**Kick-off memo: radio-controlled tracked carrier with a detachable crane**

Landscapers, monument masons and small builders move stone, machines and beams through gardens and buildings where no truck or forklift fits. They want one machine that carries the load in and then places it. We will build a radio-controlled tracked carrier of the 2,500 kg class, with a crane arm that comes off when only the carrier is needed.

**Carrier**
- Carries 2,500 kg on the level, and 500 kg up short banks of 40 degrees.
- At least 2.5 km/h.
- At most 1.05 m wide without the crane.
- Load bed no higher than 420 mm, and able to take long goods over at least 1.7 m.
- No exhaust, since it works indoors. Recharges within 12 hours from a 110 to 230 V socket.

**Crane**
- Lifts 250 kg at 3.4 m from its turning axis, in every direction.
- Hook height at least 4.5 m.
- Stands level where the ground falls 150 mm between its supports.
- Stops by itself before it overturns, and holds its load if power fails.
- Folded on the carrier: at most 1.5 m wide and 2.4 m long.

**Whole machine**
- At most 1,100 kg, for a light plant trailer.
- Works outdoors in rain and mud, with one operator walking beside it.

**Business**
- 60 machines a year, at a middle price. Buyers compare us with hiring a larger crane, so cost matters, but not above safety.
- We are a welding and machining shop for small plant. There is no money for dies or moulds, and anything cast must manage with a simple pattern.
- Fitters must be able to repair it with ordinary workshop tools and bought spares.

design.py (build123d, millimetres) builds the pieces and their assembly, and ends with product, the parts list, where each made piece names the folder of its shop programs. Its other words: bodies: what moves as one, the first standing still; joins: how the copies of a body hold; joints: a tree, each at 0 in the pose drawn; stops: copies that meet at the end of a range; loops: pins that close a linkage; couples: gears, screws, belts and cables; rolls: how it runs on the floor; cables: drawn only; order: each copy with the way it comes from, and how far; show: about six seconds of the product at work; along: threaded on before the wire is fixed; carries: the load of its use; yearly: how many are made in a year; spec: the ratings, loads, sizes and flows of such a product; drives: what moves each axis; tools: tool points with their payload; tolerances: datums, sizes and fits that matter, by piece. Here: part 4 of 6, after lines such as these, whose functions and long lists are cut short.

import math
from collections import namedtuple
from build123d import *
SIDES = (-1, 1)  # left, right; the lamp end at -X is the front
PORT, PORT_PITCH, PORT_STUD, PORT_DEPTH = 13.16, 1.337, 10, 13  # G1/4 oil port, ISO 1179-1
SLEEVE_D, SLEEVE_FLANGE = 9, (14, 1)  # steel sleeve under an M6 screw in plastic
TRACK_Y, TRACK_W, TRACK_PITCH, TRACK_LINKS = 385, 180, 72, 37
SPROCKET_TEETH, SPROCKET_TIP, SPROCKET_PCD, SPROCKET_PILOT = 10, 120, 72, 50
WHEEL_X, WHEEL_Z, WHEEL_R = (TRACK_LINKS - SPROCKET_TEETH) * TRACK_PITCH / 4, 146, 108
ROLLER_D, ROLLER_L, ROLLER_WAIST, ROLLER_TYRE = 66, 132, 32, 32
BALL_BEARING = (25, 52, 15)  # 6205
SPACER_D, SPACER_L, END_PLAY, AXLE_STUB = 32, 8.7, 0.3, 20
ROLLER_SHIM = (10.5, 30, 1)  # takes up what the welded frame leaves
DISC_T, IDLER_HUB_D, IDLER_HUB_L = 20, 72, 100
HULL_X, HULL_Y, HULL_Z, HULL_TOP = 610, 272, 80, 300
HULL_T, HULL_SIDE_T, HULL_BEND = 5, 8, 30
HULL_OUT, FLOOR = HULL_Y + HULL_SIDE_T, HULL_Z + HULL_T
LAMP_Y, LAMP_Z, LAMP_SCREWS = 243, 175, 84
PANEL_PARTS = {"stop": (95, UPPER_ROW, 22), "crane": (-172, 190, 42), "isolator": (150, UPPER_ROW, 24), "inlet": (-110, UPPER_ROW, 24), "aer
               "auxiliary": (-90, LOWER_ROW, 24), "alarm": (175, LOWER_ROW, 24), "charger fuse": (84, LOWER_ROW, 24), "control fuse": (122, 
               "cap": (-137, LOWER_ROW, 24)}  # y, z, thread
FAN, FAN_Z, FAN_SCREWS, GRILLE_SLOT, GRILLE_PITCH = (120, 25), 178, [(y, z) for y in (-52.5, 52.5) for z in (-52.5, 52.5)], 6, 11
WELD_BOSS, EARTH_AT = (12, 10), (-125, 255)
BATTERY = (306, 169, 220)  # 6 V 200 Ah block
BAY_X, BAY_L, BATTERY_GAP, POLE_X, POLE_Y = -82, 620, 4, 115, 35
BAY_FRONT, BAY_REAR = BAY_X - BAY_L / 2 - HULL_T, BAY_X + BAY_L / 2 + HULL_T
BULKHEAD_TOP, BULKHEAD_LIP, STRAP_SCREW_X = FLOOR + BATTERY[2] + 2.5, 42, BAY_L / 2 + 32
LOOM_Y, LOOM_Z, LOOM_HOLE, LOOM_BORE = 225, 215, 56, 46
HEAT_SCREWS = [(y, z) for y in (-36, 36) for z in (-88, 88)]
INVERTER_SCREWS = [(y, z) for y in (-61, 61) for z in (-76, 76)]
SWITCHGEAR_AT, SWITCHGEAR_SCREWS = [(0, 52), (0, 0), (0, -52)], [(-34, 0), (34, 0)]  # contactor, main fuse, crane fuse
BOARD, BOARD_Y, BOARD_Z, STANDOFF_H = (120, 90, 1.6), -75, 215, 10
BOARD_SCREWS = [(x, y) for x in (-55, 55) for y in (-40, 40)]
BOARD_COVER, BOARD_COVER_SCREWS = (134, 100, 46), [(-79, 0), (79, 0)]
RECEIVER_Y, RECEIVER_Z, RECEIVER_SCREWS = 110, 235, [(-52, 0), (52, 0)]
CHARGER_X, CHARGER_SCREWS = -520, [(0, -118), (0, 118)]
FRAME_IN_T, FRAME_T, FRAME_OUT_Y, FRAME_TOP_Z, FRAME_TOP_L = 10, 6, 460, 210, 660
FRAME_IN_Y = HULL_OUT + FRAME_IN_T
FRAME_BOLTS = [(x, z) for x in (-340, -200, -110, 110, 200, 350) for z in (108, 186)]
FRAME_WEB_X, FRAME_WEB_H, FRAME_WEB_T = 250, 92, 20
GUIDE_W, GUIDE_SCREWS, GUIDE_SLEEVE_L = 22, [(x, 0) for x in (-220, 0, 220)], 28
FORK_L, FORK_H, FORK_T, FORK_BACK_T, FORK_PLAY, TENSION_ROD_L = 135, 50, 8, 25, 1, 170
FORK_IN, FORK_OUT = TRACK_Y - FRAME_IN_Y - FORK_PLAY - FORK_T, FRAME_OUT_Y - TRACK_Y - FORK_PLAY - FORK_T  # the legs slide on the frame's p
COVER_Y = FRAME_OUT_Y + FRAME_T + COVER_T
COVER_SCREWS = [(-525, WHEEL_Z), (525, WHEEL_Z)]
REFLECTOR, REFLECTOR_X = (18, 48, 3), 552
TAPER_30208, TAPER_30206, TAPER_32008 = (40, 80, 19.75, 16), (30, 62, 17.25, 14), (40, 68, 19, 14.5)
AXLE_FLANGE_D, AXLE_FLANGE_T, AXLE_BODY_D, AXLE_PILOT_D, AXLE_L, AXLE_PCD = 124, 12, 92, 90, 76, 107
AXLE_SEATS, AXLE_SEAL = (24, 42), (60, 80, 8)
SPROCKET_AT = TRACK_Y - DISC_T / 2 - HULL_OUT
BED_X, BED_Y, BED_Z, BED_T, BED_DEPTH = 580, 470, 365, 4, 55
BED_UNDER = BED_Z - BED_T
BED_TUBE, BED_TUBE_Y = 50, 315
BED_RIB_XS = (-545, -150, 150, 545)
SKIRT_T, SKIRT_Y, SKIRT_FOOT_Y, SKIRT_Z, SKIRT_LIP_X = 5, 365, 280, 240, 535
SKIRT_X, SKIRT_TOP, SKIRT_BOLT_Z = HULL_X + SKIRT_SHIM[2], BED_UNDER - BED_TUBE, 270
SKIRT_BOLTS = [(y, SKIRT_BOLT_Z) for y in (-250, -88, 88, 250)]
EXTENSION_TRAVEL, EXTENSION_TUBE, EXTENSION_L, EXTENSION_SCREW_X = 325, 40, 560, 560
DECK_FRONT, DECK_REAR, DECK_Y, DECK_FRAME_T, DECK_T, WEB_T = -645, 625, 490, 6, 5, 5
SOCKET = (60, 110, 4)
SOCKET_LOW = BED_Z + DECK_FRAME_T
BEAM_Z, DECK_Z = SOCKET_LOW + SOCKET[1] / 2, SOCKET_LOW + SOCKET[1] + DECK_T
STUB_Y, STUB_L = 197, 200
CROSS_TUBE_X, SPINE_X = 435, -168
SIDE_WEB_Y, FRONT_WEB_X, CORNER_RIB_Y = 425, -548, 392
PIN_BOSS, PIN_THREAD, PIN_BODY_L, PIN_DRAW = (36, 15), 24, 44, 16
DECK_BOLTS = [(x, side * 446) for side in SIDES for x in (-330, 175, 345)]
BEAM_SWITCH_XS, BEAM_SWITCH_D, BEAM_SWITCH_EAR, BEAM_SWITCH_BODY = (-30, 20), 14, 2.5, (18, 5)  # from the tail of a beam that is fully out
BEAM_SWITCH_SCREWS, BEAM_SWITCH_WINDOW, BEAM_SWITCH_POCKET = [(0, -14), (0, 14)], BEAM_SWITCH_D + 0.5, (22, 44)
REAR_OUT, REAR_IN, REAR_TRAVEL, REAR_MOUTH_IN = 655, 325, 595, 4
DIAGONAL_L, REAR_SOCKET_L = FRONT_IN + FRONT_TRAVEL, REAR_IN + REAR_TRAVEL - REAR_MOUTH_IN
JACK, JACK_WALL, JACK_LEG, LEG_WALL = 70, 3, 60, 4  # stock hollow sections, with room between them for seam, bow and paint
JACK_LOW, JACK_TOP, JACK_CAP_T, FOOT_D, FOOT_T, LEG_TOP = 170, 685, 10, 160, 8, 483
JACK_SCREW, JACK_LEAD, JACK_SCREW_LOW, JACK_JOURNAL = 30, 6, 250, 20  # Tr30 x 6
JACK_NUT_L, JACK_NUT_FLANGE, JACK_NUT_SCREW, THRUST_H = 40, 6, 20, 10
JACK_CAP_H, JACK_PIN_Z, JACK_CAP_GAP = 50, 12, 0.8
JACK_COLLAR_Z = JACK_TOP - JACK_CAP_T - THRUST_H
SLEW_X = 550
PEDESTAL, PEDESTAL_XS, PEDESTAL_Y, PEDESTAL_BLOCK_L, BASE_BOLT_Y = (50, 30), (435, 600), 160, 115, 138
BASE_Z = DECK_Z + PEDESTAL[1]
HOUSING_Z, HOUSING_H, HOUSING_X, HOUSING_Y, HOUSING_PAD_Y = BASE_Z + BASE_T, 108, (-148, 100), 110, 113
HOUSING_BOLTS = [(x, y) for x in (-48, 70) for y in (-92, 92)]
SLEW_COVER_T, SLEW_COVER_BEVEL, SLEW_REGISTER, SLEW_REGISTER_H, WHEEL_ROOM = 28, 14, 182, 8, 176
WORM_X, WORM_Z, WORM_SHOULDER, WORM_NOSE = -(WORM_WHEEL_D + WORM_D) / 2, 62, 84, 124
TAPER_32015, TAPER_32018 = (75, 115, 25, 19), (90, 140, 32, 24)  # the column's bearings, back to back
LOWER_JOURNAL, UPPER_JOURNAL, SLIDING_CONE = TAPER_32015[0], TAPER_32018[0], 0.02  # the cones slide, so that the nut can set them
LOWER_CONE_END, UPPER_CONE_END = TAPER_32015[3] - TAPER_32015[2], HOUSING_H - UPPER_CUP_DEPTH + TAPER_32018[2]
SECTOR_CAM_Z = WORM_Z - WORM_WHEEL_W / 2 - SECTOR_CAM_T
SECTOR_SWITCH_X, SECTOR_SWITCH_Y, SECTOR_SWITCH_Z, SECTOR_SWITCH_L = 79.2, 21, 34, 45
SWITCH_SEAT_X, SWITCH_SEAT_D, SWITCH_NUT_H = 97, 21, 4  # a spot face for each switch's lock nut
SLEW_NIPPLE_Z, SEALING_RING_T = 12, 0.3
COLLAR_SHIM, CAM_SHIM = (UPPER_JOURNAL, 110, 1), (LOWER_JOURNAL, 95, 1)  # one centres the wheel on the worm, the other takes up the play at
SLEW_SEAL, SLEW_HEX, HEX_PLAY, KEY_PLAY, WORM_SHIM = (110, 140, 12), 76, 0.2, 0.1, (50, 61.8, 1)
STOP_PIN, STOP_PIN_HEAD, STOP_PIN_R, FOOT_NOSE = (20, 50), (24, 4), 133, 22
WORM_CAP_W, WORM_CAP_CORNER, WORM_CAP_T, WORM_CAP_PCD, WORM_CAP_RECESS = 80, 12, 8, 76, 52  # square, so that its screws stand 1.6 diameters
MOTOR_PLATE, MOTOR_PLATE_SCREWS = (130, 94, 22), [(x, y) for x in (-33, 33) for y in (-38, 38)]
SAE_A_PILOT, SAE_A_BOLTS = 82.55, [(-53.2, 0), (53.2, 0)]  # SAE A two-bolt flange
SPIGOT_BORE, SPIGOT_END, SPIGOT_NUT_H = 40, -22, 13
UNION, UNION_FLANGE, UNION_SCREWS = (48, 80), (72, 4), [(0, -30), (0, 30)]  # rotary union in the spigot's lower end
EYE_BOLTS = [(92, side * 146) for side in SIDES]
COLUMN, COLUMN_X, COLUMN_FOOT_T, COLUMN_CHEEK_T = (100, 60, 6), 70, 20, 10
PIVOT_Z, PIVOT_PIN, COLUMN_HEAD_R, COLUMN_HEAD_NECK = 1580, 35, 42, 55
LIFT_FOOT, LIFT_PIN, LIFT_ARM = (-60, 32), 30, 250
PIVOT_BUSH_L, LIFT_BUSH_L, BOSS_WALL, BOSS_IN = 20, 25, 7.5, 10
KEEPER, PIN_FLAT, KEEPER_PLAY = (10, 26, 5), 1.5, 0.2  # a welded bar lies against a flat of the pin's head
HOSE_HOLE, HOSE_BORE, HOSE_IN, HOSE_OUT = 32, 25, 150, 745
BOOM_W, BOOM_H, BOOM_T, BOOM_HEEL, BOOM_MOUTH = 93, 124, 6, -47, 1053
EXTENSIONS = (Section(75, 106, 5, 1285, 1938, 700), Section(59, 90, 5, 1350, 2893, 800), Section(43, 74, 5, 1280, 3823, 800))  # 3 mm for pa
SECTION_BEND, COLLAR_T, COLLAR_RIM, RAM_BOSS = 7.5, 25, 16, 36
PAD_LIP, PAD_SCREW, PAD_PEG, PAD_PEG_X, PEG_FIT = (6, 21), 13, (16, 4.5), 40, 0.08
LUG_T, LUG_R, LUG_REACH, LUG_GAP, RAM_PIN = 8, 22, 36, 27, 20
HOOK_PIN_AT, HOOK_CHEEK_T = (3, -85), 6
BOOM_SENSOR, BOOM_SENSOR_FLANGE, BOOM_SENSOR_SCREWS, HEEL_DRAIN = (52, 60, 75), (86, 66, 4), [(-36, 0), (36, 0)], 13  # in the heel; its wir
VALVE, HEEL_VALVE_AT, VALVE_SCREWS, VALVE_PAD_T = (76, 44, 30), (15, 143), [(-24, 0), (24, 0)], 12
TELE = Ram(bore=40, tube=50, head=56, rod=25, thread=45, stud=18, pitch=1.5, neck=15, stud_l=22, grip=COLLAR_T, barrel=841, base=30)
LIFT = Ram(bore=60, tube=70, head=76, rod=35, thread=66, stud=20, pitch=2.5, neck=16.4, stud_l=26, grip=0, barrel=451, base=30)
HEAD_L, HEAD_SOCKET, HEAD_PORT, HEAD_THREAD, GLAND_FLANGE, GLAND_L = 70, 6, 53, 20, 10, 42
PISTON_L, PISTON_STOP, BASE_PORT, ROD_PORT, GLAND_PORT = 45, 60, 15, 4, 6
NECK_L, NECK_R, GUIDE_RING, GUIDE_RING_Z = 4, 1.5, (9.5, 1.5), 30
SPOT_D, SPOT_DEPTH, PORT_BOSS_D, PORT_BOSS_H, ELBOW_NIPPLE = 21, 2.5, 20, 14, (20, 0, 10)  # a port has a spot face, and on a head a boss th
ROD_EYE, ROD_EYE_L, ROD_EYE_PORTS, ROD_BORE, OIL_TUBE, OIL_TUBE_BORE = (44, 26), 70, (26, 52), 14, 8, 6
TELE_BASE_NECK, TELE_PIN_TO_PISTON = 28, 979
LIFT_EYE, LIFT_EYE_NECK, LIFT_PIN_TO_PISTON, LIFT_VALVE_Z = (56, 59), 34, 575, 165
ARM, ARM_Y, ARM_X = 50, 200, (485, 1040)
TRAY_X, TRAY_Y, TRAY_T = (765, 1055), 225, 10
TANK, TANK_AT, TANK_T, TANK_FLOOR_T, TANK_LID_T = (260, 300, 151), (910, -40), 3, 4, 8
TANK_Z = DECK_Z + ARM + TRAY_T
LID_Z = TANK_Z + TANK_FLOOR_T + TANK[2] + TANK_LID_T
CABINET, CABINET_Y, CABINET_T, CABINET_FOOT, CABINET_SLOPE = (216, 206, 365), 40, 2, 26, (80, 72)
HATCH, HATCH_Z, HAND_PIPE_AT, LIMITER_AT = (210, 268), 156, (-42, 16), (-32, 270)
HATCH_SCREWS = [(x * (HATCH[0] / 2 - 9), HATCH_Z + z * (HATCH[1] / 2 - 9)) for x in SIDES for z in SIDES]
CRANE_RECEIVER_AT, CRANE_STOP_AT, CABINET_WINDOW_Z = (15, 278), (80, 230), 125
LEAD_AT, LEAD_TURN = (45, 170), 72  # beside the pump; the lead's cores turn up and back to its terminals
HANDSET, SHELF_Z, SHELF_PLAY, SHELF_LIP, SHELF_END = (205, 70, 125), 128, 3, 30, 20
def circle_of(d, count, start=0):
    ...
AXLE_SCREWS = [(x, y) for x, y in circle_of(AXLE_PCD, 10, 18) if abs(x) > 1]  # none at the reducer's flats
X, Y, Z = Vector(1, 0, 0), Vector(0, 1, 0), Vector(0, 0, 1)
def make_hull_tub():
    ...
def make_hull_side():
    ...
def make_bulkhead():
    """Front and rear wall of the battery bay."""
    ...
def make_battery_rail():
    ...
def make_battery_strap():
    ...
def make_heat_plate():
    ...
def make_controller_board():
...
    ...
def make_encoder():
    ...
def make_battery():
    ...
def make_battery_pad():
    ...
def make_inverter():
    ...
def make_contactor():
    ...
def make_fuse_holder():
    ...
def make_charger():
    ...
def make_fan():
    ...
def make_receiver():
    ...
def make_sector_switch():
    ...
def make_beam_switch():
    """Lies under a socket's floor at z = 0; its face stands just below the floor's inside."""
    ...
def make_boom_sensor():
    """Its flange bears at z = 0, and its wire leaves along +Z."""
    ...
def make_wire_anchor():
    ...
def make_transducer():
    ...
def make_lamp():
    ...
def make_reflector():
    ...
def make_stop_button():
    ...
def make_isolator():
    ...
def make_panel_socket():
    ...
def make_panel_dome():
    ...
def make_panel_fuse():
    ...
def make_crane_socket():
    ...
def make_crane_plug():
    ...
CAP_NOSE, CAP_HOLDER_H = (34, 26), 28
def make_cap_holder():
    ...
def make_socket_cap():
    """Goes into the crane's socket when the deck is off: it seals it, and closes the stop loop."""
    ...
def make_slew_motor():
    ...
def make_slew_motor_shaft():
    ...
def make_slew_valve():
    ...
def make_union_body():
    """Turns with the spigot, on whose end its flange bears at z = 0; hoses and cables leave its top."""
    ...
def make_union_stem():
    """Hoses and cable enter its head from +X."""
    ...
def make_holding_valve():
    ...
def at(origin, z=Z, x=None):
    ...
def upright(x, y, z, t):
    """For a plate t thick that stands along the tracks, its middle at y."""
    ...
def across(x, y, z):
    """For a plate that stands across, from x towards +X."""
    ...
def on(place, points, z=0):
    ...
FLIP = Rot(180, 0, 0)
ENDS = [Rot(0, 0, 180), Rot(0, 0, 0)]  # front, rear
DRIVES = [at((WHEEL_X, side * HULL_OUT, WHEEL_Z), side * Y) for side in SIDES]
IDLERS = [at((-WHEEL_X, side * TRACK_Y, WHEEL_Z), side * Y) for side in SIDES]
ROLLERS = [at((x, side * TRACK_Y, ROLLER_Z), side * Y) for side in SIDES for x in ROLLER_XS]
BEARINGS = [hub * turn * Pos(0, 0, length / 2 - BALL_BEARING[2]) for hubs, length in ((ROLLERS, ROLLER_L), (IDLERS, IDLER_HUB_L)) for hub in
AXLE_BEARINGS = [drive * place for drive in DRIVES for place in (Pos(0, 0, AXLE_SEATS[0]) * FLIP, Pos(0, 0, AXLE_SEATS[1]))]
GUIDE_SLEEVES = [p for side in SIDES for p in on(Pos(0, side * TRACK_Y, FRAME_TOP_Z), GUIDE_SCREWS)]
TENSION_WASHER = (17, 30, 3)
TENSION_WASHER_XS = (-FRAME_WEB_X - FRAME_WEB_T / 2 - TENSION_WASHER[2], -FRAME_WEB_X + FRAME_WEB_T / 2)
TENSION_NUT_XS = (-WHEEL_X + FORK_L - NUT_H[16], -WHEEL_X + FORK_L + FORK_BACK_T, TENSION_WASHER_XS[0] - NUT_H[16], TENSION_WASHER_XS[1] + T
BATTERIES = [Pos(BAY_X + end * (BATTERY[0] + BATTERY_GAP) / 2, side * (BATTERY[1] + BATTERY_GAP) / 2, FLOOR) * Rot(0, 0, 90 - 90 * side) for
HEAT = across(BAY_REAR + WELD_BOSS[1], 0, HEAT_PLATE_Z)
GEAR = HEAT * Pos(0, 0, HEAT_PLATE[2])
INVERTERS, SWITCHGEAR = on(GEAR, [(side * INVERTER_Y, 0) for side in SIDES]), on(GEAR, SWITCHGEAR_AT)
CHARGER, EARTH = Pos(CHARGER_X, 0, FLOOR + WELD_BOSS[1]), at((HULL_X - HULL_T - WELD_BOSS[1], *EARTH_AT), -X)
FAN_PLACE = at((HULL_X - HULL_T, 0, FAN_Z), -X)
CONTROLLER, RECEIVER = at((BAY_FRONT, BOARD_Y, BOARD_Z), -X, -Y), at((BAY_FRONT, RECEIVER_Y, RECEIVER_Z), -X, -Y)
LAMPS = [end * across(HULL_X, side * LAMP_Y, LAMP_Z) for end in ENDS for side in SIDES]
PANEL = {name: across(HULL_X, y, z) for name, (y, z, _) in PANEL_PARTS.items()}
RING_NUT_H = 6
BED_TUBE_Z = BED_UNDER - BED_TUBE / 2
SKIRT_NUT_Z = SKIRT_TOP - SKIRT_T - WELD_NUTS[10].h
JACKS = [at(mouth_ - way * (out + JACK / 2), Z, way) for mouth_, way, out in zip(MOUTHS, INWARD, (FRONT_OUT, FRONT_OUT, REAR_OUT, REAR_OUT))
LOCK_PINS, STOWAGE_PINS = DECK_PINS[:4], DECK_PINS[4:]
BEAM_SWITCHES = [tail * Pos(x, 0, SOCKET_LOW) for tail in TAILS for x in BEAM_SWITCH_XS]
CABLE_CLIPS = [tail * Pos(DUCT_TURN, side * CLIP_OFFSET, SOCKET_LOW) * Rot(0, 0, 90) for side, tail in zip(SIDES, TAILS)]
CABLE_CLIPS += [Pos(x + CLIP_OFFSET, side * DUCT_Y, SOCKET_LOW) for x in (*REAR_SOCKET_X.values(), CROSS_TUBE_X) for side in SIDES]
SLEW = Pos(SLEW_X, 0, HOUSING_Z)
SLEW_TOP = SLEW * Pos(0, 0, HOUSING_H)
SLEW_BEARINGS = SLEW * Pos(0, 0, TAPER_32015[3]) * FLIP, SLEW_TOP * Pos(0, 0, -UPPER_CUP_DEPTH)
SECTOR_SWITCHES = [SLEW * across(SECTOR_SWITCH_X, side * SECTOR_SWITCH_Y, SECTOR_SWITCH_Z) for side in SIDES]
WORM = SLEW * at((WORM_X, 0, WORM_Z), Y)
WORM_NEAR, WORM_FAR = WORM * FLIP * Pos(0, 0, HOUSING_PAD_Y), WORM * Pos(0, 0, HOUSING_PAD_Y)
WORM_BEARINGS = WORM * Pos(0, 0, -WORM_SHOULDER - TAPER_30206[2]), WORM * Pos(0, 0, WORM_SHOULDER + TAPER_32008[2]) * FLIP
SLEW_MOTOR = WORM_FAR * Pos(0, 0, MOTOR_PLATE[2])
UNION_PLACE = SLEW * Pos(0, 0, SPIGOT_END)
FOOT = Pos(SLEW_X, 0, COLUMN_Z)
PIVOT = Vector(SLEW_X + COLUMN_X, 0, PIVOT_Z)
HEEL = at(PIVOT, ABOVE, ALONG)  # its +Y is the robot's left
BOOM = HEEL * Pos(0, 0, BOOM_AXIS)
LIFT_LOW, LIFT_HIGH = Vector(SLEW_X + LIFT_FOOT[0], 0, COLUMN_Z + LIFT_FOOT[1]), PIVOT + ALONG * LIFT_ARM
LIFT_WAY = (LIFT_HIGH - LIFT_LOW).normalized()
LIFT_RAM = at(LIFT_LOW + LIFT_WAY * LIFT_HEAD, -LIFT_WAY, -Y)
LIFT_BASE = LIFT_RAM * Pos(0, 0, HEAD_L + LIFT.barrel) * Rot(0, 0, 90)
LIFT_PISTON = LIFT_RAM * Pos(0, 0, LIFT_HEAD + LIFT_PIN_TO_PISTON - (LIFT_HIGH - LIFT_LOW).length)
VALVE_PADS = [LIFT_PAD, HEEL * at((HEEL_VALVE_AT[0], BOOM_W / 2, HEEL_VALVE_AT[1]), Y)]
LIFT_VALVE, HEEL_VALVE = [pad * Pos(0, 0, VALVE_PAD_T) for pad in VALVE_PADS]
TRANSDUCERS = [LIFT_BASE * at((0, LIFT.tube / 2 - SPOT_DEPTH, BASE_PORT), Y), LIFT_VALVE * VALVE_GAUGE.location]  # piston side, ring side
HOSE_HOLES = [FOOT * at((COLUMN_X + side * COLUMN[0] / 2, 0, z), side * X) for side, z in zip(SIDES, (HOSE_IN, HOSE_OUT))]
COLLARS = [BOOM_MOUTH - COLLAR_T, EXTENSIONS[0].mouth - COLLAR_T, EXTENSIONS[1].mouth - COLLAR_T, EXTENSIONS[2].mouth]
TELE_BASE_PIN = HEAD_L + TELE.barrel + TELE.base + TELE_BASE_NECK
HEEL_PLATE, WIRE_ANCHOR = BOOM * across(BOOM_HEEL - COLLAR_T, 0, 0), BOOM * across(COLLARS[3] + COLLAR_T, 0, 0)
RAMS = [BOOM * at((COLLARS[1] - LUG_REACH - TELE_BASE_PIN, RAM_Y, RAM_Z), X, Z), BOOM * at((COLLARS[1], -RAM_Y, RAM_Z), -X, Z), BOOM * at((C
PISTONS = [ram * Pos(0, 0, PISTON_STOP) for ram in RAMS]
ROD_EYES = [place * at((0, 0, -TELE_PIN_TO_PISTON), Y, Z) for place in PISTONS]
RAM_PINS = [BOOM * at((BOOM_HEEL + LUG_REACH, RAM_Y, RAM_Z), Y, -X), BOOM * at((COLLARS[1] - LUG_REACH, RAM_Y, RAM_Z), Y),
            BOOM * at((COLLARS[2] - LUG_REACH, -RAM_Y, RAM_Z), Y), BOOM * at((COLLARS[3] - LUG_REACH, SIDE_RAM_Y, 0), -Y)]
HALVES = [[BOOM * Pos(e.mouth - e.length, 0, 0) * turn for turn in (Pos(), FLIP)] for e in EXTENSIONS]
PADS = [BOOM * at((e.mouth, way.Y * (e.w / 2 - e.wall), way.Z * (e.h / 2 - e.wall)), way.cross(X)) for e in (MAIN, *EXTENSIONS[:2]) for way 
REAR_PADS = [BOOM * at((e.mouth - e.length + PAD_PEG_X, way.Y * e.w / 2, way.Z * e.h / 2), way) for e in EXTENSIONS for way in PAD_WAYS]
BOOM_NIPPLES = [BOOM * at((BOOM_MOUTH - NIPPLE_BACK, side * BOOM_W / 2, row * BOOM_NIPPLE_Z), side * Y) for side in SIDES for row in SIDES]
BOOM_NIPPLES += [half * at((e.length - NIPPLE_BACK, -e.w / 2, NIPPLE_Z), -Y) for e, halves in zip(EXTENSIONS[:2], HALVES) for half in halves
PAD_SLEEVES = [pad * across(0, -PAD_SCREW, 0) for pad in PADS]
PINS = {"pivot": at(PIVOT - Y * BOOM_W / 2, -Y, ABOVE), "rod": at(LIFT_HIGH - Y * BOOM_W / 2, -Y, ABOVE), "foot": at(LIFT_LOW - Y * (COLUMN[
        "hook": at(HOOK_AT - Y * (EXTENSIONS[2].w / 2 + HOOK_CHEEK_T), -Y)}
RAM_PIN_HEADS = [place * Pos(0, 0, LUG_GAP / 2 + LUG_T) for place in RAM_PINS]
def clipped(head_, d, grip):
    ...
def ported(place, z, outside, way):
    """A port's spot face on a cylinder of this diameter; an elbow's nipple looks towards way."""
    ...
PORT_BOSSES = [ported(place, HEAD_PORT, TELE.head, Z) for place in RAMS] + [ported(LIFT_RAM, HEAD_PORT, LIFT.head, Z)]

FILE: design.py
BASE_PORTS = [ported(place, HEAD_L + TELE.barrel + BASE_PORT, TELE.tube, -Z) for place in RAMS] + [ported(LIFT_BASE, BASE_PORT, LIFT.tube, -Y)]
ELBOWS = [place for boss, port_ in zip(PORT_BOSSES, BASE_PORTS) for place in (boss * Pos(0, 0, PORT_BOSS_H), port_)]
BANJOS = [eye * at((x, ROD_EYE[0] / 2, 0), Y, -Z) for eye in ROD_EYES[:2] for x in ROD_EYE_PORTS]

TANK_PLACE, LID = Pos(*TANK_AT, TANK_Z), Pos(*TANK_AT, LID_Z)
HOOD = LID * Pos(0, CABINET_Y, 0)
CABINET_SIDES = [HOOD * upright(0, side * (CABINET[1] + CABINET_T) / 2, 0, CABINET_T) for side in SIDES]
CRANE_RECEIVER = HOOD * at((-CABINET[0] / 2, *CRANE_RECEIVER_AT), -X, Z)
CRANE_STOP, LEAD_GLAND = HOOD * across(CABINET[0] / 2, *CRANE_STOP_AT), HOOD * across(CABINET[0] / 2, *LEAD_AT)
HATCHES = [HOOD * upright(0, side * (CABINET[1] + 3 * CABINET_T) / 2, 0, CABINET_T) for side in SIDES]
HATCH_SEATS = [HOOD * at((x, side * CABINET[1] / 2, z), side * Y) for side in SIDES for x, z in HATCH_SCREWS]
LIMITER = HOOD * at((CABINET_T - CABINET[0] / 2, *LIMITER_AT), X, Z)
SHELF = HOOD * Pos(0, -CABINET[1] / 2 - 2 * CABINET_T, SHELF_Z)
HANDSET_PLACE = SHELF * Pos(0, -HANDSET[1] / 2 - CABINET_T - SHELF_PLAY, 0)


def copies(piece, places):
    return [place * piece for place in places]


if __name__ == "__main__":
    assembly = Compound(children=[
        make_hull_tub(),  # Hull tub-1
        *copies(make_hull_side(), [upright(0, side * (HULL_Y + HULL_SIDE_T / 2), 0, HULL_SIDE_T) for side in SIDES]),  # Hull side
        *copies(make_bulkhead(), [Pos(x, 0, 0) * end for x, end in zip((BAY_FRONT, BAY_REAR), ENDS)]),  # Bulkhead
        *copies(make_battery_rail(), [Pos(BAY_X, side * (BATTERY[1] + BATTERY_GAP / 2 + 1 + HULL_T / 2), FLOOR) for side in SIDES]),  # Battery rail
        *copies(make_weld_nut(10), [end * at((HULL_X - HULL_T, y, z), -X) for end in ENDS for y, z in SKIRT_BOLTS]),  # Hull weld nut
        *copies(make_weld_nut(8), [at((BAY_X + end * STRAP_SCREW_X, 0, BULKHEAD_TOP - HULL_T), -Z) for end in SIDES]),  # Strap weld nut

        *copies(make_ring(6, *WELD_BOSS), on(HEAT, HEAT_SCREWS, -WELD_BOSS[1]) + on(CHARGER, CHARGER_SCREWS, -WELD_BOSS[1]) + [EARTH * FLIP]),  # Weld boss
        *copies(make_grommet(LOOM_HOLE, LOOM_BORE, HULL_T), [across(x, side * LOOM_Y, LOOM_Z) for x in (BAY_FRONT + HULL_T, BAY_REAR) for side in SIDES]),  # Loom grommet
        *copies(make_battery(), BATTERIES),  # Battery
        Pos(BAY_X, 0, BULKHEAD_TOP) * make_battery_pad(),  # Battery pad-1
        Pos(BAY_X, 0, BULKHEAD_TOP) * make_battery_strap(),  # Battery strap-1
        *copies(make_cap_screw(8, 20), [Pos(BAY_X + end * STRAP_SCREW_X, 0, BULKHEAD_TOP + HULL_T) for end in SIDES]),  # Strap screw with thread lock
        HEAT * make_heat_plate(),  # Heat plate-1
        *copies(make_cap_screw(6, 16), on(GEAR, HEAT_SCREWS)),  # Heat plate screw
        *copies(make_inverter(), INVERTERS),  # Inverter
        SWITCHGEAR[0] * make_contactor(),  # Main contactor-1
        SWITCHGEAR[1] * make_fuse_holder(),  # Main fuse-1
        SWITCHGEAR[2] * make_fuse_holder(),  # Crane fuse-1
        *copies(make_cap_screw(6, 16), [p for units, screws in ((INVERTERS, INVERTER_SCREWS), (SWITCHGEAR, SWITCHGEAR_SCREWS)) for unit in units for p in on(unit, screws, 6)]),  # Switchgear screw
        *copies(make_standoff(), on(CONTROLLER, BOARD_SCREWS)),  # Board standoff
        CONTROLLER * Pos(0, 0, STANDOFF_H) * make_controller_board(),  # Controller board-1
        *copies(make_cap_screw(3, 6), on(CONTROLLER, BOARD_SCREWS, STANDOFF_H + BOARD[2])),  # Board screw
        CONTROLLER * make_board_cover(),  # Board cover-1
        *copies(make_button_screw(4, 6), on(CONTROLLER, BOARD_COVER_SCREWS, 1.5)),  # Board cover screw with thread lock
        RECEIVER * make_receiver(),  # Radio receiver-1
        *copies(make_button_screw(4, 8), on(RECEIVER, RECEIVER_SCREWS, 4)),  # Receiver screw
        CHARGER * make_charger(),  # Charger-1
        *copies(make_cap_screw(6, 12), on(CHARGER, CHARGER_SCREWS, 5)),  # Charger screw with thread lock
        *copies(make_lamp(), LAMPS),  # Hazard lamp
        *copies(make_button_screw(4, 10), [p for lamp in LAMPS for p in on(lamp, [(0, side * LAMP_SCREWS / 2) for side in SIDES], 5)]),  # Lamp screw
        *copies(make_stop_button(), [PANEL["stop"], CRANE_STOP]),  # Emergency stop button
        *copies(make_ring(22, 29, RING_NUT_H), [PANEL["stop"] * Pos(0, 0, -HULL_T) * FLIP, CRANE_STOP * Pos(0, 0, -CABINET_T) * FLIP]),  # Stop button nut
        PANEL["isolator"] * make_isolator(),  # Battery isolator-1
        PANEL["inlet"] * make_panel_socket(),  # Charging inlet-1
        PANEL["auxiliary"] * make_panel_socket(),  # Auxiliary socket-1
        PANEL["alarm"] * make_panel_dome(),  # Motion alarm-1
        PANEL["aerial"] * make_panel_dome(),  # Aerial-1
        PANEL["charger fuse"] * make_panel_fuse(),  # Charger fuse-1
        PANEL["control fuse"] * make_panel_fuse(),  # Control fuse-1
        *copies(make_ring(24, 32, RING_NUT_H), [PANEL[name] * Pos(0, 0, -HULL_T) * FLIP for name, (*_, d) in PANEL_PARTS.items() if d == 24]),  # Panel nut
        FAN_PLACE * make_fan(),  # Fan-1
        *copies(make_cap_screw(4, 35), on(FAN_PLACE * FLIP, FAN_SCREWS, HULL_T)),  # Fan screw with thread lock
        *copies(make_nut(4), on(FAN_PLACE, FAN_SCREWS, FAN[1])),  # Fan nut
        EARTH * make_ring(6.4, 12, 1),  # Earth terminal-1
        EARTH * Pos(0, 0, 1) * make_cap_screw(6, 10),  # Earth screw-1
        PANEL["crane"] * make_crane_socket(),  # Crane socket-1
        PANEL["crane"] * Pos(0, 0, -HULL_T) * FLIP * make_ring(42, 54, RING_NUT_H),  # Crane socket nut-1
        PANEL["crane"] * make_crane_plug(),  # Crane plug-1
        PANEL["cap"] * make_cap_holder(),  # Cap holder-1
        PANEL["cap"] * Pos(0, 0, CAP_HOLDER_H) * make_socket_cap(),  # Socket cap-1

        *copies(make_reducer_case(), [drive * Pos(0, 0, -HULL_SIDE_T) for drive in DRIVES]),  # Reducer case
        *copies(make_reducer_output(), [drive * Pos(0, 0, -HULL_SIDE_T) for drive in DRIVES]),  # Reducer output
        *copies(make_reducer_input(), [drive * Pos(0, 0, -HULL_SIDE_T) for drive in DRIVES]),  # Reducer input
        *copies(make_motor_stator(), [drive * Pos(0, 0, MOTOR_AT) for drive in DRIVES]),  # Motor stator
        *copies(make_motor_rotor(), [drive * Pos(0, 0, MOTOR_AT) for drive in DRIVES]),  # Motor rotor
        *copies(make_cap_screw(6, 25), [p for drive in DRIVES for p in on(drive * FLIP, MOTOR_SCREWS, 12 - MOTOR_AT)]),  # Motor screw with thread lock
        *copies(make_brake_body(), [drive * Pos(0, 0, BRAKE_AT) for drive in DRIVES]),  # Brake body
        *copies(make_brake_disc(), [drive * Pos(0, 0, BRAKE_AT) for drive in DRIVES]),  # Brake disc
        *copies(make_cap_screw(5, 50), [p for drive in DRIVES for p in on(drive * FLIP, BRAKE_SCREWS, -ENCODER_AT)]),  # Brake screw with thread lock
        *copies(make_encoder(), [drive * Pos(0, 0, ENCODER_AT) for drive in DRIVES]),  # Motor encoder
        *copies(make_button_screw(4, 10), [p for drive in DRIVES for p in on(drive * FLIP, ENCODER_SCREWS, 4 - ENCODER_AT)]),  # Encoder screw
        *copies(make_axle_housing(), DRIVES),  # Axle housing
        *copies(make_cap_screw(8, 35), [p for drive in DRIVES for p in on(drive, AXLE_SCREWS, AXLE_FLANGE_T)]),  # Axle housing screw with thread lock
        *copies(make_cup(TAPER_30208), AXLE_BEARINGS),  # Axle bearing cup
        *copies(make_cone(TAPER_30208), AXLE_BEARINGS),  # Axle bearing cone
        *copies(make_shaft_seal(*AXLE_SEAL), [drive * Pos(0, 0, AXLE_L - AXLE_SEAL[2] - 1) for drive in DRIVES]),  # Axle seal
        *copies(make_sprocket_shaft(), DRIVES),  # Sprocket shaft
        *copies(make_slotted_nut(40, 58, 9), [drive * Pos(0, 0, CONE_IN - 9) for drive in DRIVES]),  # Axle nut
        *copies(make_sprocket(), [drive * Pos(0, 0, SPROCKET_AT) for drive in DRIVES]),  # Sprocket
        *copies(make_cap_screw(10, 35), [p for drive in DRIVES for p in on(drive, circle_of(SPROCKET_PCD, 8), SPROCKET_AT + DISC_T)]),  # Sprocket screw with thread lock

        *copies(make_frame_inner_plate(), [upright(0, side * (HULL_OUT + FRAME_IN_T / 2), 0, FRAME_IN_T) for side in SIDES]),  # Frame inner plate
        *copies(make_frame_outer_plate(), [upright(0, side * (FRAME_OUT_Y + FRAME_T / 2), 0, FRAME_T) for side in SIDES]),  # Frame outer plate
        *copies(make_frame_top_plate(), [Pos(0, side * TRACK_Y, FRAME_TOP_Z - FRAME_T) * end for side, end in zip(SIDES, ENDS)]),  # Frame top plate
        *copies(make_frame_web(), [at((x - side * FRAME_WEB_T / 2, side * TRACK_Y, WHEEL_Z), side * X, side * Y) for side in SIDES for x in (-FRAME_WEB_X, FRAME_WEB_X)]),  # Frame web
        *copies(make_hex_bolt(10, 20), [at((x, side * HULL_Y, z), -side * Y) for side in SIDES for x, z in FRAME_BOLTS]),  # Frame bolt with thread lock
        *copies(make_track_guide(), [Pos(0, side * TRACK_Y, FRAME_TOP_Z) for side in SIDES]),  # Track guide
        *copies(make_sleeve(GUIDE_SLEEVE_L), GUIDE_SLEEVES),  # Guide sleeve
        *copies(make_cap_screw(6, 35), [sleeve * Pos(0, 0, GUIDE_SLEEVE_L + SLEEVE_FLANGE[1]) for sleeve in GUIDE_SLEEVES]),  # Guide screw with thread lock
        *copies(make_roller(), ROLLERS),  # Roller
        *copies(make_roller_axle(), ROLLERS),  # Roller axle
        *copies(make_ring(34, *BALL_BEARING[1:]), BEARINGS),  # Wheel bearing outer ring
        *copies(make_ring(BALL_BEARING[0], 33.6, BALL_BEARING[2]), BEARINGS),  # Wheel bearing inner ring
        *copies(make_roller_spacer(), [hub * Pos(0, 0, ROLLER_L / 2 + END_PLAY) for hub in ROLLERS]),  # Roller spacer
        *copies(make_ring(*ROLLER_SHIM), [hub * Pos(0, 0, FRAME_IN_Y - TRACK_Y) for hub in ROLLERS]),  # Roller shim
        *copies(make_bearing_spacer(), [hub * Pos(0, 0, IDLER_HUB_L / 2) for hub in IDLERS]),  # Bearing spacer
        *copies(make_long_bearing_spacer(), [hub * FLIP * Pos(0, 0, IDLER_HUB_L / 2) for hub in IDLERS]),  # Long bearing spacer
        *copies(make_cap_screw(10, 25), [hub * FLIP * Pos(0, 0, TRACK_Y - HULL_OUT) for hub in ROLLERS]),  # Inner roller screw with thread lock
        *copies(make_button_screw(10, 20), [hub * Pos(0, 0, FRAME_OUT_Y + FRAME_T - TRACK_Y) for hub in ROLLERS]),  # Outer roller screw with thread lock
        *copies(make_idler_hub(), IDLERS),  # Idler hub
        *copies(make_distance_tube(), IDLERS),  # Distance tube
        *copies(make_idler_disc(), [hub * Pos(0, 0, -DISC_T / 2) for hub in IDLERS]),  # Idler disc
        *copies(make_idler_axle(), [hub * Pos(0, 0, HULL_OUT + 0.3 - TRACK_Y) for hub in IDLERS]),  # Idler axle
        *copies(make_fork_leg(), [hub * turn * Pos(0, 0, inside) for hub in IDLERS for turn, inside in ((FLIP, FORK_IN), (Pos(), FORK_OUT))]),  # Fork leg
        *copies(make_fork_back(), [at((-WHEEL_X + FORK_L, side * TRACK_Y, WHEEL_Z), X, side * Y) for side in SIDES]),  # Fork back
        *copies(make_rod(16, TENSION_ROD_L), [at((TENSION_NUT_XS[0] - 4, side * TRACK_Y, WHEEL_Z), -X) for side in SIDES]),  # Tension rod
        *copies(make_nut(16), [across(x, side * TRACK_Y, WHEEL_Z) for side in SIDES for x in TENSION_NUT_XS]),  # Tension nut
        *copies(make_ring(*TENSION_WASHER), [across(x, side * TRACK_Y, WHEEL_Z) for side in SIDES for x in TENSION_WASHER_XS]),  # Tension washer
        *copies(make_track(), [Pos(0, side * TRACK_Y, WHEEL_Z) for side in SIDES]),  # Track
        *copies(make_side_cover(), [Pos(0, side * COVER_Y, 0) * end for side, end in zip(SIDES, ENDS)]),  # Side cover
        *copies(make_button_screw(6, 10), [at((x, side * COVER_Y, z), side * Y) for side in SIDES for x, z in COVER_SCREWS]),  # Side cover screw with thread lock
        *copies(make_reflector(), [at((end * REFLECTOR_X, side * COVER_Y, WHEEL_Z), side * Y) for side in SIDES for end in SIDES]),  # Reflector

        Pos(0, 0, BED_Z) * make_bed_plate(),  # Bed plate-1
        *copies(make_bed_tube(), [Pos(0, side * BED_TUBE_Y, BED_TUBE_Z) for side in SIDES]),  # Bed tube
        *copies(make_bed_rib(), [across(x - SKIRT_T / 2, 0, BED_TUBE_Z) for x in BED_RIB_XS]),  # Bed rib
        *copies(make_bed_skirt(), [end * Pos(SKIRT_X, 0, 0) for end in ENDS]),  # Bed skirt
        *copies(make_skirt_shim(), [end * across(HULL_X, 0, 0) for end in ENDS]),  # Skirt shim
        *copies(make_weld_nut(12), [at((x, y, BED_UNDER), -Z) for x, y in DECK_BOLTS]),  # Bed weld nut
        *copies(make_weld_nut(10), [end * at((EXTENSION_SCREW_X, side * BED_TUBE_Y, SKIRT_TOP - SKIRT_T), -Z) for end in ENDS for side in SIDES]),  # Skirt weld nut
        *copies(make_hex_bolt(10, 25), [end * across(SKIRT_X + SKIRT_T, y, z) for end in ENDS for y, z in SKIRT_BOLTS]),  # Skirt bolt
        *copies(make_bed_extension_bar(), [end * Pos(BED_X + BED_TUBE / 2, 0, BED_TUBE_Z + 2) for end in ENDS]),  # Bed extension bar
        *copies(make_bed_extension_tube(), [end * at((BED_X, side * BED_TUBE_Y, BED_TUBE_Z), side * Z, -X) for end in ENDS for side in SIDES]),  # Bed extension tube
        *copies(make_hex_bolt(10, 25), [end * at((EXTENSION_SCREW_X, -BED_TUBE_Y, SKIRT_NUT_Z), -Z) for end in ENDS]),  # Extension stop screw with thread lock
        *copies(make_hex_bolt(10, 20), [end * at((EXTENSION_SCREW_X, BED_TUBE_Y, BED_TUBE_Z - EXTENSION_TUBE / 2 - 20), -Z) for end in ENDS]),  # Extension clamp screw

        Pos(0, 0, DECK_Z - DECK_T) * make_deck_top(),  # Deck top-1
        Pos(0, 0, BED_Z) * make_deck_frame(),  # Deck frame-1
        *copies(make_diagonal_socket(), [at(MOUTHS[k] + Z * BEAM_Z, Z, INWARD[k]) for k in (0, 1)]),  # Diagonal socket
        *copies(make_rear_socket(), [at(MOUTHS[k] + INWARD[k] * REAR_MOUTH_IN + Z * BEAM_Z, Z, INWARD[k]) for k in (2, 3)]),  # Rear socket
        *copies(make_beam_stop(), [at(MOUTHS[k] + INWARD[k] * depth + Z * BEAM_Z, INWARD[k], Z.cross(INWARD[k])) * Pos(SOCKET[2] - SOCKET[0] / 2, 0, 0)
                                   for k, depth in enumerate(2 * [DIAGONAL_L] + 2 * [REAR_IN + REAR_TRAVEL])]),  # Beam stop
        *copies(make_stowage_socket(), [Pos(DECK_FRONT, side * STUB_Y, BEAM_Z) for side in SIDES]),  # Stowage socket
        at((CROSS_TUBE_X, WEB_T - SIDE_WEB_Y, BEAM_Z), Z, Y) * make_cross_tube(),  # Cross tube-1
        Pos(SPINE_X, 0, BEAM_Z) * make_spine_tube(),  # Spine tube-1
        *copies(make_side_web(), [at((SIDE_WEB_X[1], side * (SIDE_WEB_Y - WEB_T), BEAM_Z), side * Y, -X) for side in SIDES]),  # Side web
        across(FRONT_WEB_X, SOCKET[0] / 2 - STUB_Y, BEAM_Z) * make_middle_web(),  # Middle web-1
        *copies(make_front_web(), [at((FRONT_WEB_X, side * (STUB_Y + SOCKET[0] / 2), BEAM_Z), X, side * Y) for side in SIDES]),  # Front web
        *copies(make_corner_rib(), [at((DECK_FRONT, side * CORNER_RIB_Y, BEAM_Z), side * Y) for side in SIDES]),  # Corner rib
        Pos(PEDESTAL_XS[0], 0, DECK_Z) * make_pedestal_bar(),  # Pedestal bar-1
        *copies(make_pedestal_block(), [Pos(PEDESTAL_XS[1], side * BASE_BOLT_Y, DECK_Z) * end for side, end in zip(SIDES, ENDS)]),  # Pedestal block
        *copies(make_unit_arm(), [Pos(ARM_X[0], side * ARM_Y, DECK_Z + ARM / 2) for side in SIDES]),  # Unit arm
        Pos(sum(TRAY_X) / 2, 0, DECK_Z + ARM) * make_unit_tray(),  # Unit tray-1
        *copies(make_hex_bolt(12, 25), on(Pos(), DECK_BOLTS, SOCKET_LOW)),  # Deck bolt
        *copies(make_ring(PIN_THREAD, *PIN_BOSS), LOCK_PINS),  # Lock pin boss
        *copies(make_lock_pin_body(), LOCK_PINS),  # Lock pin body
        *copies(make_lock_pin(), LOCK_PINS),  # Lock pin
        *copies(make_stowage_pin(), STOWAGE_PINS),  # Stowage pin
        *copies(make_spring_cotter(), [place * Pos(0, 0, COTTER_Z) for place in STOWAGE_PINS]),  # Spring cotter
        *copies(make_beam_switch(), BEAM_SWITCHES),  # Outrigger switch
        *copies(make_button_screw(4, 6), [p for switch in BEAM_SWITCHES for p in on(switch * FLIP, BEAM_SWITCH_SCREWS, BEAM_SWITCH_EAR)]),  # Outrigger switch screw with thread lock
        *copies(make_cable_clip(), CABLE_CLIPS),  # Cable clip

        *copies(make_front_beam(), [jack * Pos(JACK / 2, 0, BEAM_Z) for jack in JACKS[:2]]),  # Front beam
        *copies(make_rear_beam(), [jack * Pos(JACK / 2, 0, BEAM_Z) for jack in JACKS[2:]]),  # Rear beam
        *copies(make_jack_tube(), [jack * Pos(0, 0, JACK_LOW) for jack in JACKS]),  # Jack tube
        *copies(make_jack_cap(), [jack * Pos(0, 0, JACK_TOP - JACK_CAP_T) for jack in JACKS]),  # Jack cap
        *copies(make_jack_leg(), [jack * Pos(0, 0, FOOT_T) for jack in JACKS]),  # Jack leg
        *copies(make_jack_foot(), JACKS),  # Jack foot
        *copies(make_jack_nut(), [jack * Pos(0, 0, LEG_TOP) for jack in JACKS]),  # Jack nut
        *copies(make_countersunk_screw(4, 10), [jack * at((side * (JACK_LEG / 2 - 0.12), 0, LEG_TOP - JACK_NUT_SCREW), side * X) for jack in JACKS for side in SIDES]),  # Jack nut screw
        *copies(make_jack_screw(), [jack * Pos(0, 0, JACK_SCREW_LOW) for jack in JACKS]),  # Jack screw
        *copies(make_ring(10.5, 40, 3), [jack * Pos(0, 0, JACK_SCREW_LOW - 3) for jack in JACKS]),  # Jack stop washer
        *copies(make_cap_screw(10, 20), [jack * Pos(0, 0, JACK_SCREW_LOW - 3) * FLIP for jack in JACKS]),  # Jack stop screw with thread lock
        *copies(make_ring(JACK_JOURNAL, 35, 7), [jack * Pos(0, 0, JACK_COLLAR_Z) for jack in JACKS]),  # Thrust bearing shaft washer
        *copies(make_ring(JACK_JOURNAL + 1, 35, THRUST_H - 7), [jack * Pos(0, 0, JACK_COLLAR_Z + 7) for jack in JACKS]),  # Thrust bearing housing washer
        *copies(make_jack_drive_cap(), [jack * Pos(0, 0, JACK_TOP + JACK_CAP_GAP) for jack in JACKS]),  # Jack drive cap
        *copies(make_ring(3.6, 6, 28), [jack * at((-14, 0, JACK_TOP + JACK_PIN_Z), X) for jack in JACKS]),  # Jack spring pin

        Pos(SLEW_X, 0, BASE_Z) * make_base_plate(),  # Base plate-1
        *copies(make_hex_bolt(20, 45), on(SLEW, BASE_BOLTS)),  # Base bolt
        *copies(make_eye_bolt(), on(SLEW, EYE_BOLTS)),  # Eye bolt
        SLEW * make_slew_housing(),  # Slew housing-1
        SLEW_TOP * make_slew_cover(),  # Slew cover-1
        *copies(make_cap_screw(16, 140), on(SLEW_TOP, HOUSING_BOLTS, SLEW_COVER_T - 14)),  # Slew housing screw
        SLEW_BEARINGS[0] * make_cup(TAPER_32015),  # Lower slew bearing cup-1
        SLEW_BEARINGS[0] * make_cone(TAPER_32015),  # Lower slew bearing cone-1
        SLEW_BEARINGS[1] * make_cup(TAPER_32018),  # Upper slew bearing cup-1
        SLEW_BEARINGS[1] * make_cone(TAPER_32018),  # Upper slew bearing cone-1
        SLEW * Pos(0, 0, UPPER_CONE_END) * make_ring(*COLLAR_SHIM),  # Collar shim-1
        SLEW * Pos(0, 0, SPIGOT_CLIP_TOP) * make_ring(*CAM_SHIM),  # Cam shim-1
        SLEW * Pos(0, 0, SPIGOT_CLIP_TOP) * FLIP * make_circlip(LOWER_JOURNAL),  # Spigot circlip-1
        SLEW * Pos(0, 0, SECTOR_CAM_Z) * make_sector_cam(),  # Sector cam-1
        *copies(make_sector_switch(), SECTOR_SWITCHES),  # Sector switch with thread lock
        *copies(make_nut(8, SWITCH_NUT_H), [switch * Pos(0, 0, SWITCH_SEAT_X - SECTOR_SWITCH_X) for switch in SECTOR_SWITCHES]),  # Sector switch lock nut
        SLEW_TOP * Pos(0, 0, SLEW_COVER_T - SLEW_SEAL[2]) * make_shaft_seal(*SLEW_SEAL),  # Slew seal-1
        SLEW * Pos(0, 0, WORM_Z) * make_worm_wheel(),  # Worm wheel-1
        SLEW_TOP * Pos(-STOP_PIN_R, 0, STOP_PIN_HEAD[1] + 0.2) * make_slew_stop_pin(),  # Slew stop pin-1
        WORM * make_worm(),  # Worm-1
        WORM_BEARINGS[0] * make_cup(TAPER_30206),  # Worm bearing cup-1
        WORM_BEARINGS[0] * make_cone(TAPER_30206),  # Worm bearing cone-1
        WORM_BEARINGS[1] * make_cup(TAPER_32008),  # Worm drive bearing cup-1
        WORM_BEARINGS[1] * make_cone(TAPER_32008),  # Worm drive bearing cone-1
        WORM_BEARINGS[0] * FLIP * make_ring(*WORM_SHIM),  # Worm bearing shim-1
        WORM_NEAR * make_worm_cap(),  # Worm cap-1
        *copies(make_button_screw(8, 20), on(WORM_NEAR, circle_of(WORM_CAP_PCD, 4, 45), WORM_CAP_T)),  # Worm cap screw
        *copies(make_grease_nipple(), [WORM_NEAR * Pos(0, 0, WORM_CAP_T), SLEW_TOP * across(HOUSING_X[1] - 1, 0, SLEW_NIPPLE_Z)]),  # Grease nipple
        WORM_FAR * make_slew_motor_plate(),  # Slew motor plate-1
        *copies(make_cap_screw(8, 25), on(SLEW_MOTOR, MOTOR_PLATE_SCREWS, -9)),  # Motor plate screw
        SLEW_MOTOR * make_slew_motor(),  # Slew motor-1
        SLEW_MOTOR * make_slew_motor_shaft(),  # Slew motor shaft-1
        SLEW_MOTOR * make_slew_valve(),  # Slew motor valve-1
        *copies(make_cap_screw(12, 30), on(SLEW_MOTOR, SAE_A_BOLTS, 14)),  # Slew motor screw

        SLEW * make_column_spigot(),  # Column spigot-1
        SLEW * Pos(0, 0, LOWER_CONE_END) * make_sealing_ring(),  # Slew sealing ring-1
        SLEW * Pos(0, 0, LOWER_CONE_END - SEALING_RING_T - SPIGOT_NUT_H) * make_slotted_nut(LOWER_JOURNAL, 98, SPIGOT_NUT_H),  # Spigot nut-1
        UNION_PLACE * make_union_body(),  # Rotary union body-1
        UNION_PLACE * make_union_stem(),  # Rotary union stem-1

        *copies(make_button_screw(4, 10), on(UNION_PLACE * FLIP, UNION_SCREWS, UNION_FLANGE[1])),  # Union screw with thread lock
        FOOT * Pos(0, 0, -COLUMN_FOOT_T) * make_column_foot(),  # Column foot-1
        FOOT * Pos(COLUMN_X, 0, 0) * make_column_tube(),  # Column tube-1
        *copies(make_column_cheek(), [FOOT * upright(0, side * (COLUMN[1] + COLUMN_CHEEK_T) / 2, 0, COLUMN_CHEEK_T) for side in SIDES]),  # Column cheek
        *copies(make_grommet(HOSE_HOLE, HOSE_BORE, COLUMN[2]), HOSE_HOLES),  # Hose grommet
        at(PIVOT, Y, -Z) * make_column_head(),  # Column head-1
        *copies(make_ring(PIVOT_PIN, PIVOT_PIN + 4, PIVOT_BUSH_L), [at(PIVOT + Y * side * (COLUMN[1] / 2 - PIVOT_BUSH_L), side * Y) for side in SIDES]),  # Pivot bush
        PINS["pivot"] * make_pivot_pin(),  # Pivot pin-1
        clipped(PINS["pivot"], PIVOT_PIN, PIVOT_GRIP) * make_circlip(PIVOT_PIN),  # Pivot circlip-1
        *copies(make_pin_keeper(), [PINS[name] * Pos(d / 2 + PIN_FLAT + KEEPER_PLAY, 0, 0) for name, d in (("foot", LIFT_PIN), ("pivot", PIVOT_PIN), ("rod", LIFT_PIN))]),  # Pin keeper

        *copies(make_lift_eye(), [at(LIFT_LOW, Y, LIFT_WAY), at(LIFT_HIGH, Y, -LIFT_WAY)]),  # Lift eye
        *copies(make_ring(LIFT_PIN, LIFT_PIN + 4, LIFT_BUSH_L), [at(spot + Y * side * (LIFT_EYE[1] / 2 - LIFT_BUSH_L), side * Y) for spot in (LIFT_LOW, LIFT_HIGH) for side in SIDES]),  # Lift eye bush
        LIFT_RAM * make_lift_cylinder_head(),  # Lift cylinder head-1
        LIFT_RAM * Pos(0, 0, HEAD_L) * make_lift_cylinder_barrel(),  # Lift cylinder barrel-1
        LIFT_BASE * make_lift_cylinder_base(),  # Lift cylinder base-1
        LIFT_RAM * make_lift_gland(),  # Lift gland-1
        LIFT_RAM * Pos(0, 0, WIPER_H - GLAND_FLANGE) * FLIP * make_wiper(LIFT.rod),  # Lift wiper-1
        LIFT_RAM * Pos(0, 0, ROD_SEAL_Z) * make_u_cup(LIFT.rod),  # Lift rod seal-1
        LIFT_RAM * Pos(0, 0, O_RING_Z + 2) * make_o_ring(56.6, 3),  # Lift gland O-ring-1
        LIFT_PISTON * make_lift_piston(),  # Lift piston-1
        LIFT_PISTON * Pos(0, 0, PISTON_SEAL_Z) * make_u_cup(LIFT.bore - 8),  # Lift piston seal-1
        LIFT_PISTON * Pos(0, 0, GUIDE_RING_Z + 0.1) * make_guide_ring(LIFT),  # Lift guide ring-1
        LIFT_PISTON * make_lift_cylinder_rod(),  # Lift cylinder rod-1
        VALVE_PADS[0] * make_valve_bracket(),  # Valve bracket-1
        VALVE_PADS[1] * make_valve_pad(),  # Valve pad-1
        *copies(make_transducer(), TRANSDUCERS),  # Pressure transducer
        *copies(make_holding_valve(), [LIFT_VALVE, HEEL_VALVE]),  # Holding valve
        *copies(make_cap_screw(6, 40), on(LIFT_VALVE, VALVE_SCREWS, VALVE[2]) + on(HEEL_VALVE, VALVE_SCREWS, VALVE[2])),  # Valve screw with thread lock
        PINS["foot"] * make_lift_foot_pin(),  # Lift foot pin-1
        PINS["rod"] * make_lift_rod_pin(),  # Lift rod pin-1
        *copies(make_circlip(LIFT_PIN), [clipped(PINS["foot"], LIFT_PIN, FOOT_GRIP), clipped(PINS["rod"], LIFT_PIN, PIVOT_GRIP)]),  # Lift circlip

        *copies(make_boom_side(), [HEEL * upright(0, side * (BOOM_W - BOOM_T) / 2, 0, BOOM_T) for side in SIDES]),  # Boom side
        *copies(make_pivot_boss(), [HEEL * at((0, side * (BOOM_W / 2 - BOOM_T), 0), side * Y) for side in SIDES]),  # Pivot boss
        *copies(make_lift_rod_boss(), [HEEL * at((LIFT_ARM, side * (BOOM_W / 2 - BOOM_T), 0), side * Y) for side in SIDES]),  # Lift rod boss
        *copies(make_grease_nipple(), BOOM_NIPPLES),  # Boom grease nipple
        *copies(make_boom_flange(), [BOOM * at((BOOM_HEEL, 0, side * (BOOM_H / 2 - BOOM_T)), side * Z) for side in SIDES]),  # Boom flange
        HEEL_PLATE * make_heel_plate(),  # Heel plate-1
        HEEL_PLATE * make_boom_sensor(),  # Boom sensor-1
        *copies(make_button_screw(6, 10), on(HEEL_PLATE * FLIP, BOOM_SENSOR_SCREWS, BOOM_SENSOR_FLANGE[2])),  # Boom sensor screw with thread lock
        BOOM * across(COLLARS[0], 0, 0) * make_boom_collar(),  # Boom collar-1
        *copies(make_first_extension(), HALVES[0]),  # First extension
        BOOM * across(COLLARS[1], 0, 0) * make_first_collar(),  # First collar-1
        *copies(make_second_extension(), HALVES[1]),  # Second extension
        BOOM * across(COLLARS[2], 0, 0) * make_second_collar(),  # Second collar-1
        BOOM * at((COLLARS[2] - LIFTING_EYE_BACK, LIFTING_EYE_T / 2, -EXTENSIONS[1].h / 2 - LIFTING_EYE_DROP), -Y, Z) * make_lifting_eye(),  # Lifting eye-1
        *copies(make_third_extension(), HALVES[2]),  # Third extension
        BOOM * across(COLLARS[3], 0, 0) * make_tip_plate(),  # Tip plate-1
        WIRE_ANCHOR * make_wire_anchor(),  # Wire anchor-1
        *copies(make_hook_cheek(), [BOOM * upright(COLLARS[3], side * (EXTENSIONS[2].w + HOOK_CHEEK_T) / 2, 0, HOOK_CHEEK_T) for side in SIDES]),  # Hook cheek
        *copies(make_cylinder_lug(), [RAM_PINS[0] * turn * Pos(0, 0, LUG_GAP / 2) for turn in (FLIP, Pos())]),  # Heel lug
        *copies(make_cylinder_lug(), [place * turn * Pos(0, 0, LUG_GAP / 2) for place in RAM_PINS[1:] for turn in (FLIP, Pos())]),  # Cylinder lug
        *copies(make_wide_rear_pad(), REAR_PADS[:2]),  # Wide rear pad
        *copies(make_narrow_rear_pad(), REAR_PADS[2:]),  # Narrow rear pad
        *copies(make_wide_mouth_pad(), PADS[:2]),  # Wide mouth pad
        *copies(make_narrow_mouth_pad(), PADS[2:]),  # Narrow mouth pad
        *copies(make_sleeve(PAD_LIP[0]), PAD_SLEEVES),  # Pad sleeve
        *copies(make_cap_screw(6, 16), [sleeve * Pos(0, 0, PAD_LIP[0] + SLEEVE_FLANGE[1]) for sleeve in PAD_SLEEVES]),  # Pad screw with thread lock

        *copies(make_telescope_cylinder_head(), RAMS),  # Telescope cylinder head
        *copies(make_telescope_cylinder_barrel(), [ram * Pos(0, 0, HEAD_L) for ram in RAMS]),  # Telescope cylinder barrel
        *copies(make_telescope_cylinder_base(), [ram * Pos(0, 0, HEAD_L + TELE.barrel) for ram in RAMS]),  # Telescope cylinder base
        RAMS[0] * at((0, 0, TELE_BASE_PIN), Y, -Z) * make_base_eye(),  # Base eye-1
        RAMS[0] * Pos(0, 0, -COLLAR_T) * make_cylinder_steady(),  # Cylinder steady-1
        RAMS[1] * Pos(0, 0, HEAD_L + TELE.barrel + TELE.base) * make_steady_pin(),  # Steady pin-1
        *copies(make_telescope_gland(), RAMS),  # Telescope gland
        *copies(make_wiper(TELE.rod), [ram * Pos(0, 0, WIPER_H - GLAND_FLANGE - TELE.grip) * FLIP for ram in RAMS]),  # Telescope wiper
        *copies(make_u_cup(TELE.rod), [ram * Pos(0, 0, ROD_SEAL_Z) for ram in RAMS]),  # Telescope rod seal
        *copies(make_o_ring(36.6, 3), [ram * Pos(0, 0, O_RING_Z + 2) for ram in RAMS]),  # Telescope gland O-ring
        *copies(make_telescope_piston(), PISTONS),  # Telescope piston
        *copies(make_u_cup(TELE.bore - 8), [place * Pos(0, 0, PISTON_SEAL_Z) for place in PISTONS]),  # Telescope piston seal
        *copies(make_guide_ring(TELE), [place * Pos(0, 0, GUIDE_RING_Z + 0.1) for place in PISTONS]),  # Telescope guide ring
        *copies(make_telescope_cylinder_rod(), PISTONS),  # Telescope cylinder rod
        *copies(make_oil_tube(), [place * Pos(0, 0, OIL_TUBE_SEAT + 0.2 - TELE_PIN_TO_PISTON) for place in PISTONS]),  # Oil tube
        *copies(make_o_ring(OIL_TUBE, 1.5), [place * Pos(0, 0, TUBE_SEAL_Z) for place in PISTONS]),  # Oil tube O-ring
        *copies(make_rod_eye(), ROD_EYES),  # Rod eye
        *copies(make_cylinder_pin(), RAM_PIN_HEADS),  # Cylinder pin
        *copies(make_circlip(RAM_PIN), [*[clipped(place, RAM_PIN, RAM_GRIP) for place in RAM_PIN_HEADS], clipped(PINS["hook"], RAM_PIN, HOOK_GRIP)]),  # Pin circlip
        *copies(make_ring(PORT, PORT_BOSS_D, PORT_BOSS_H), PORT_BOSSES),  # Port boss
        *copies(make_elbow(), ELBOWS),  # Hose elbow
        *copies(make_elbow(), BANJOS),  # Banjo fitting
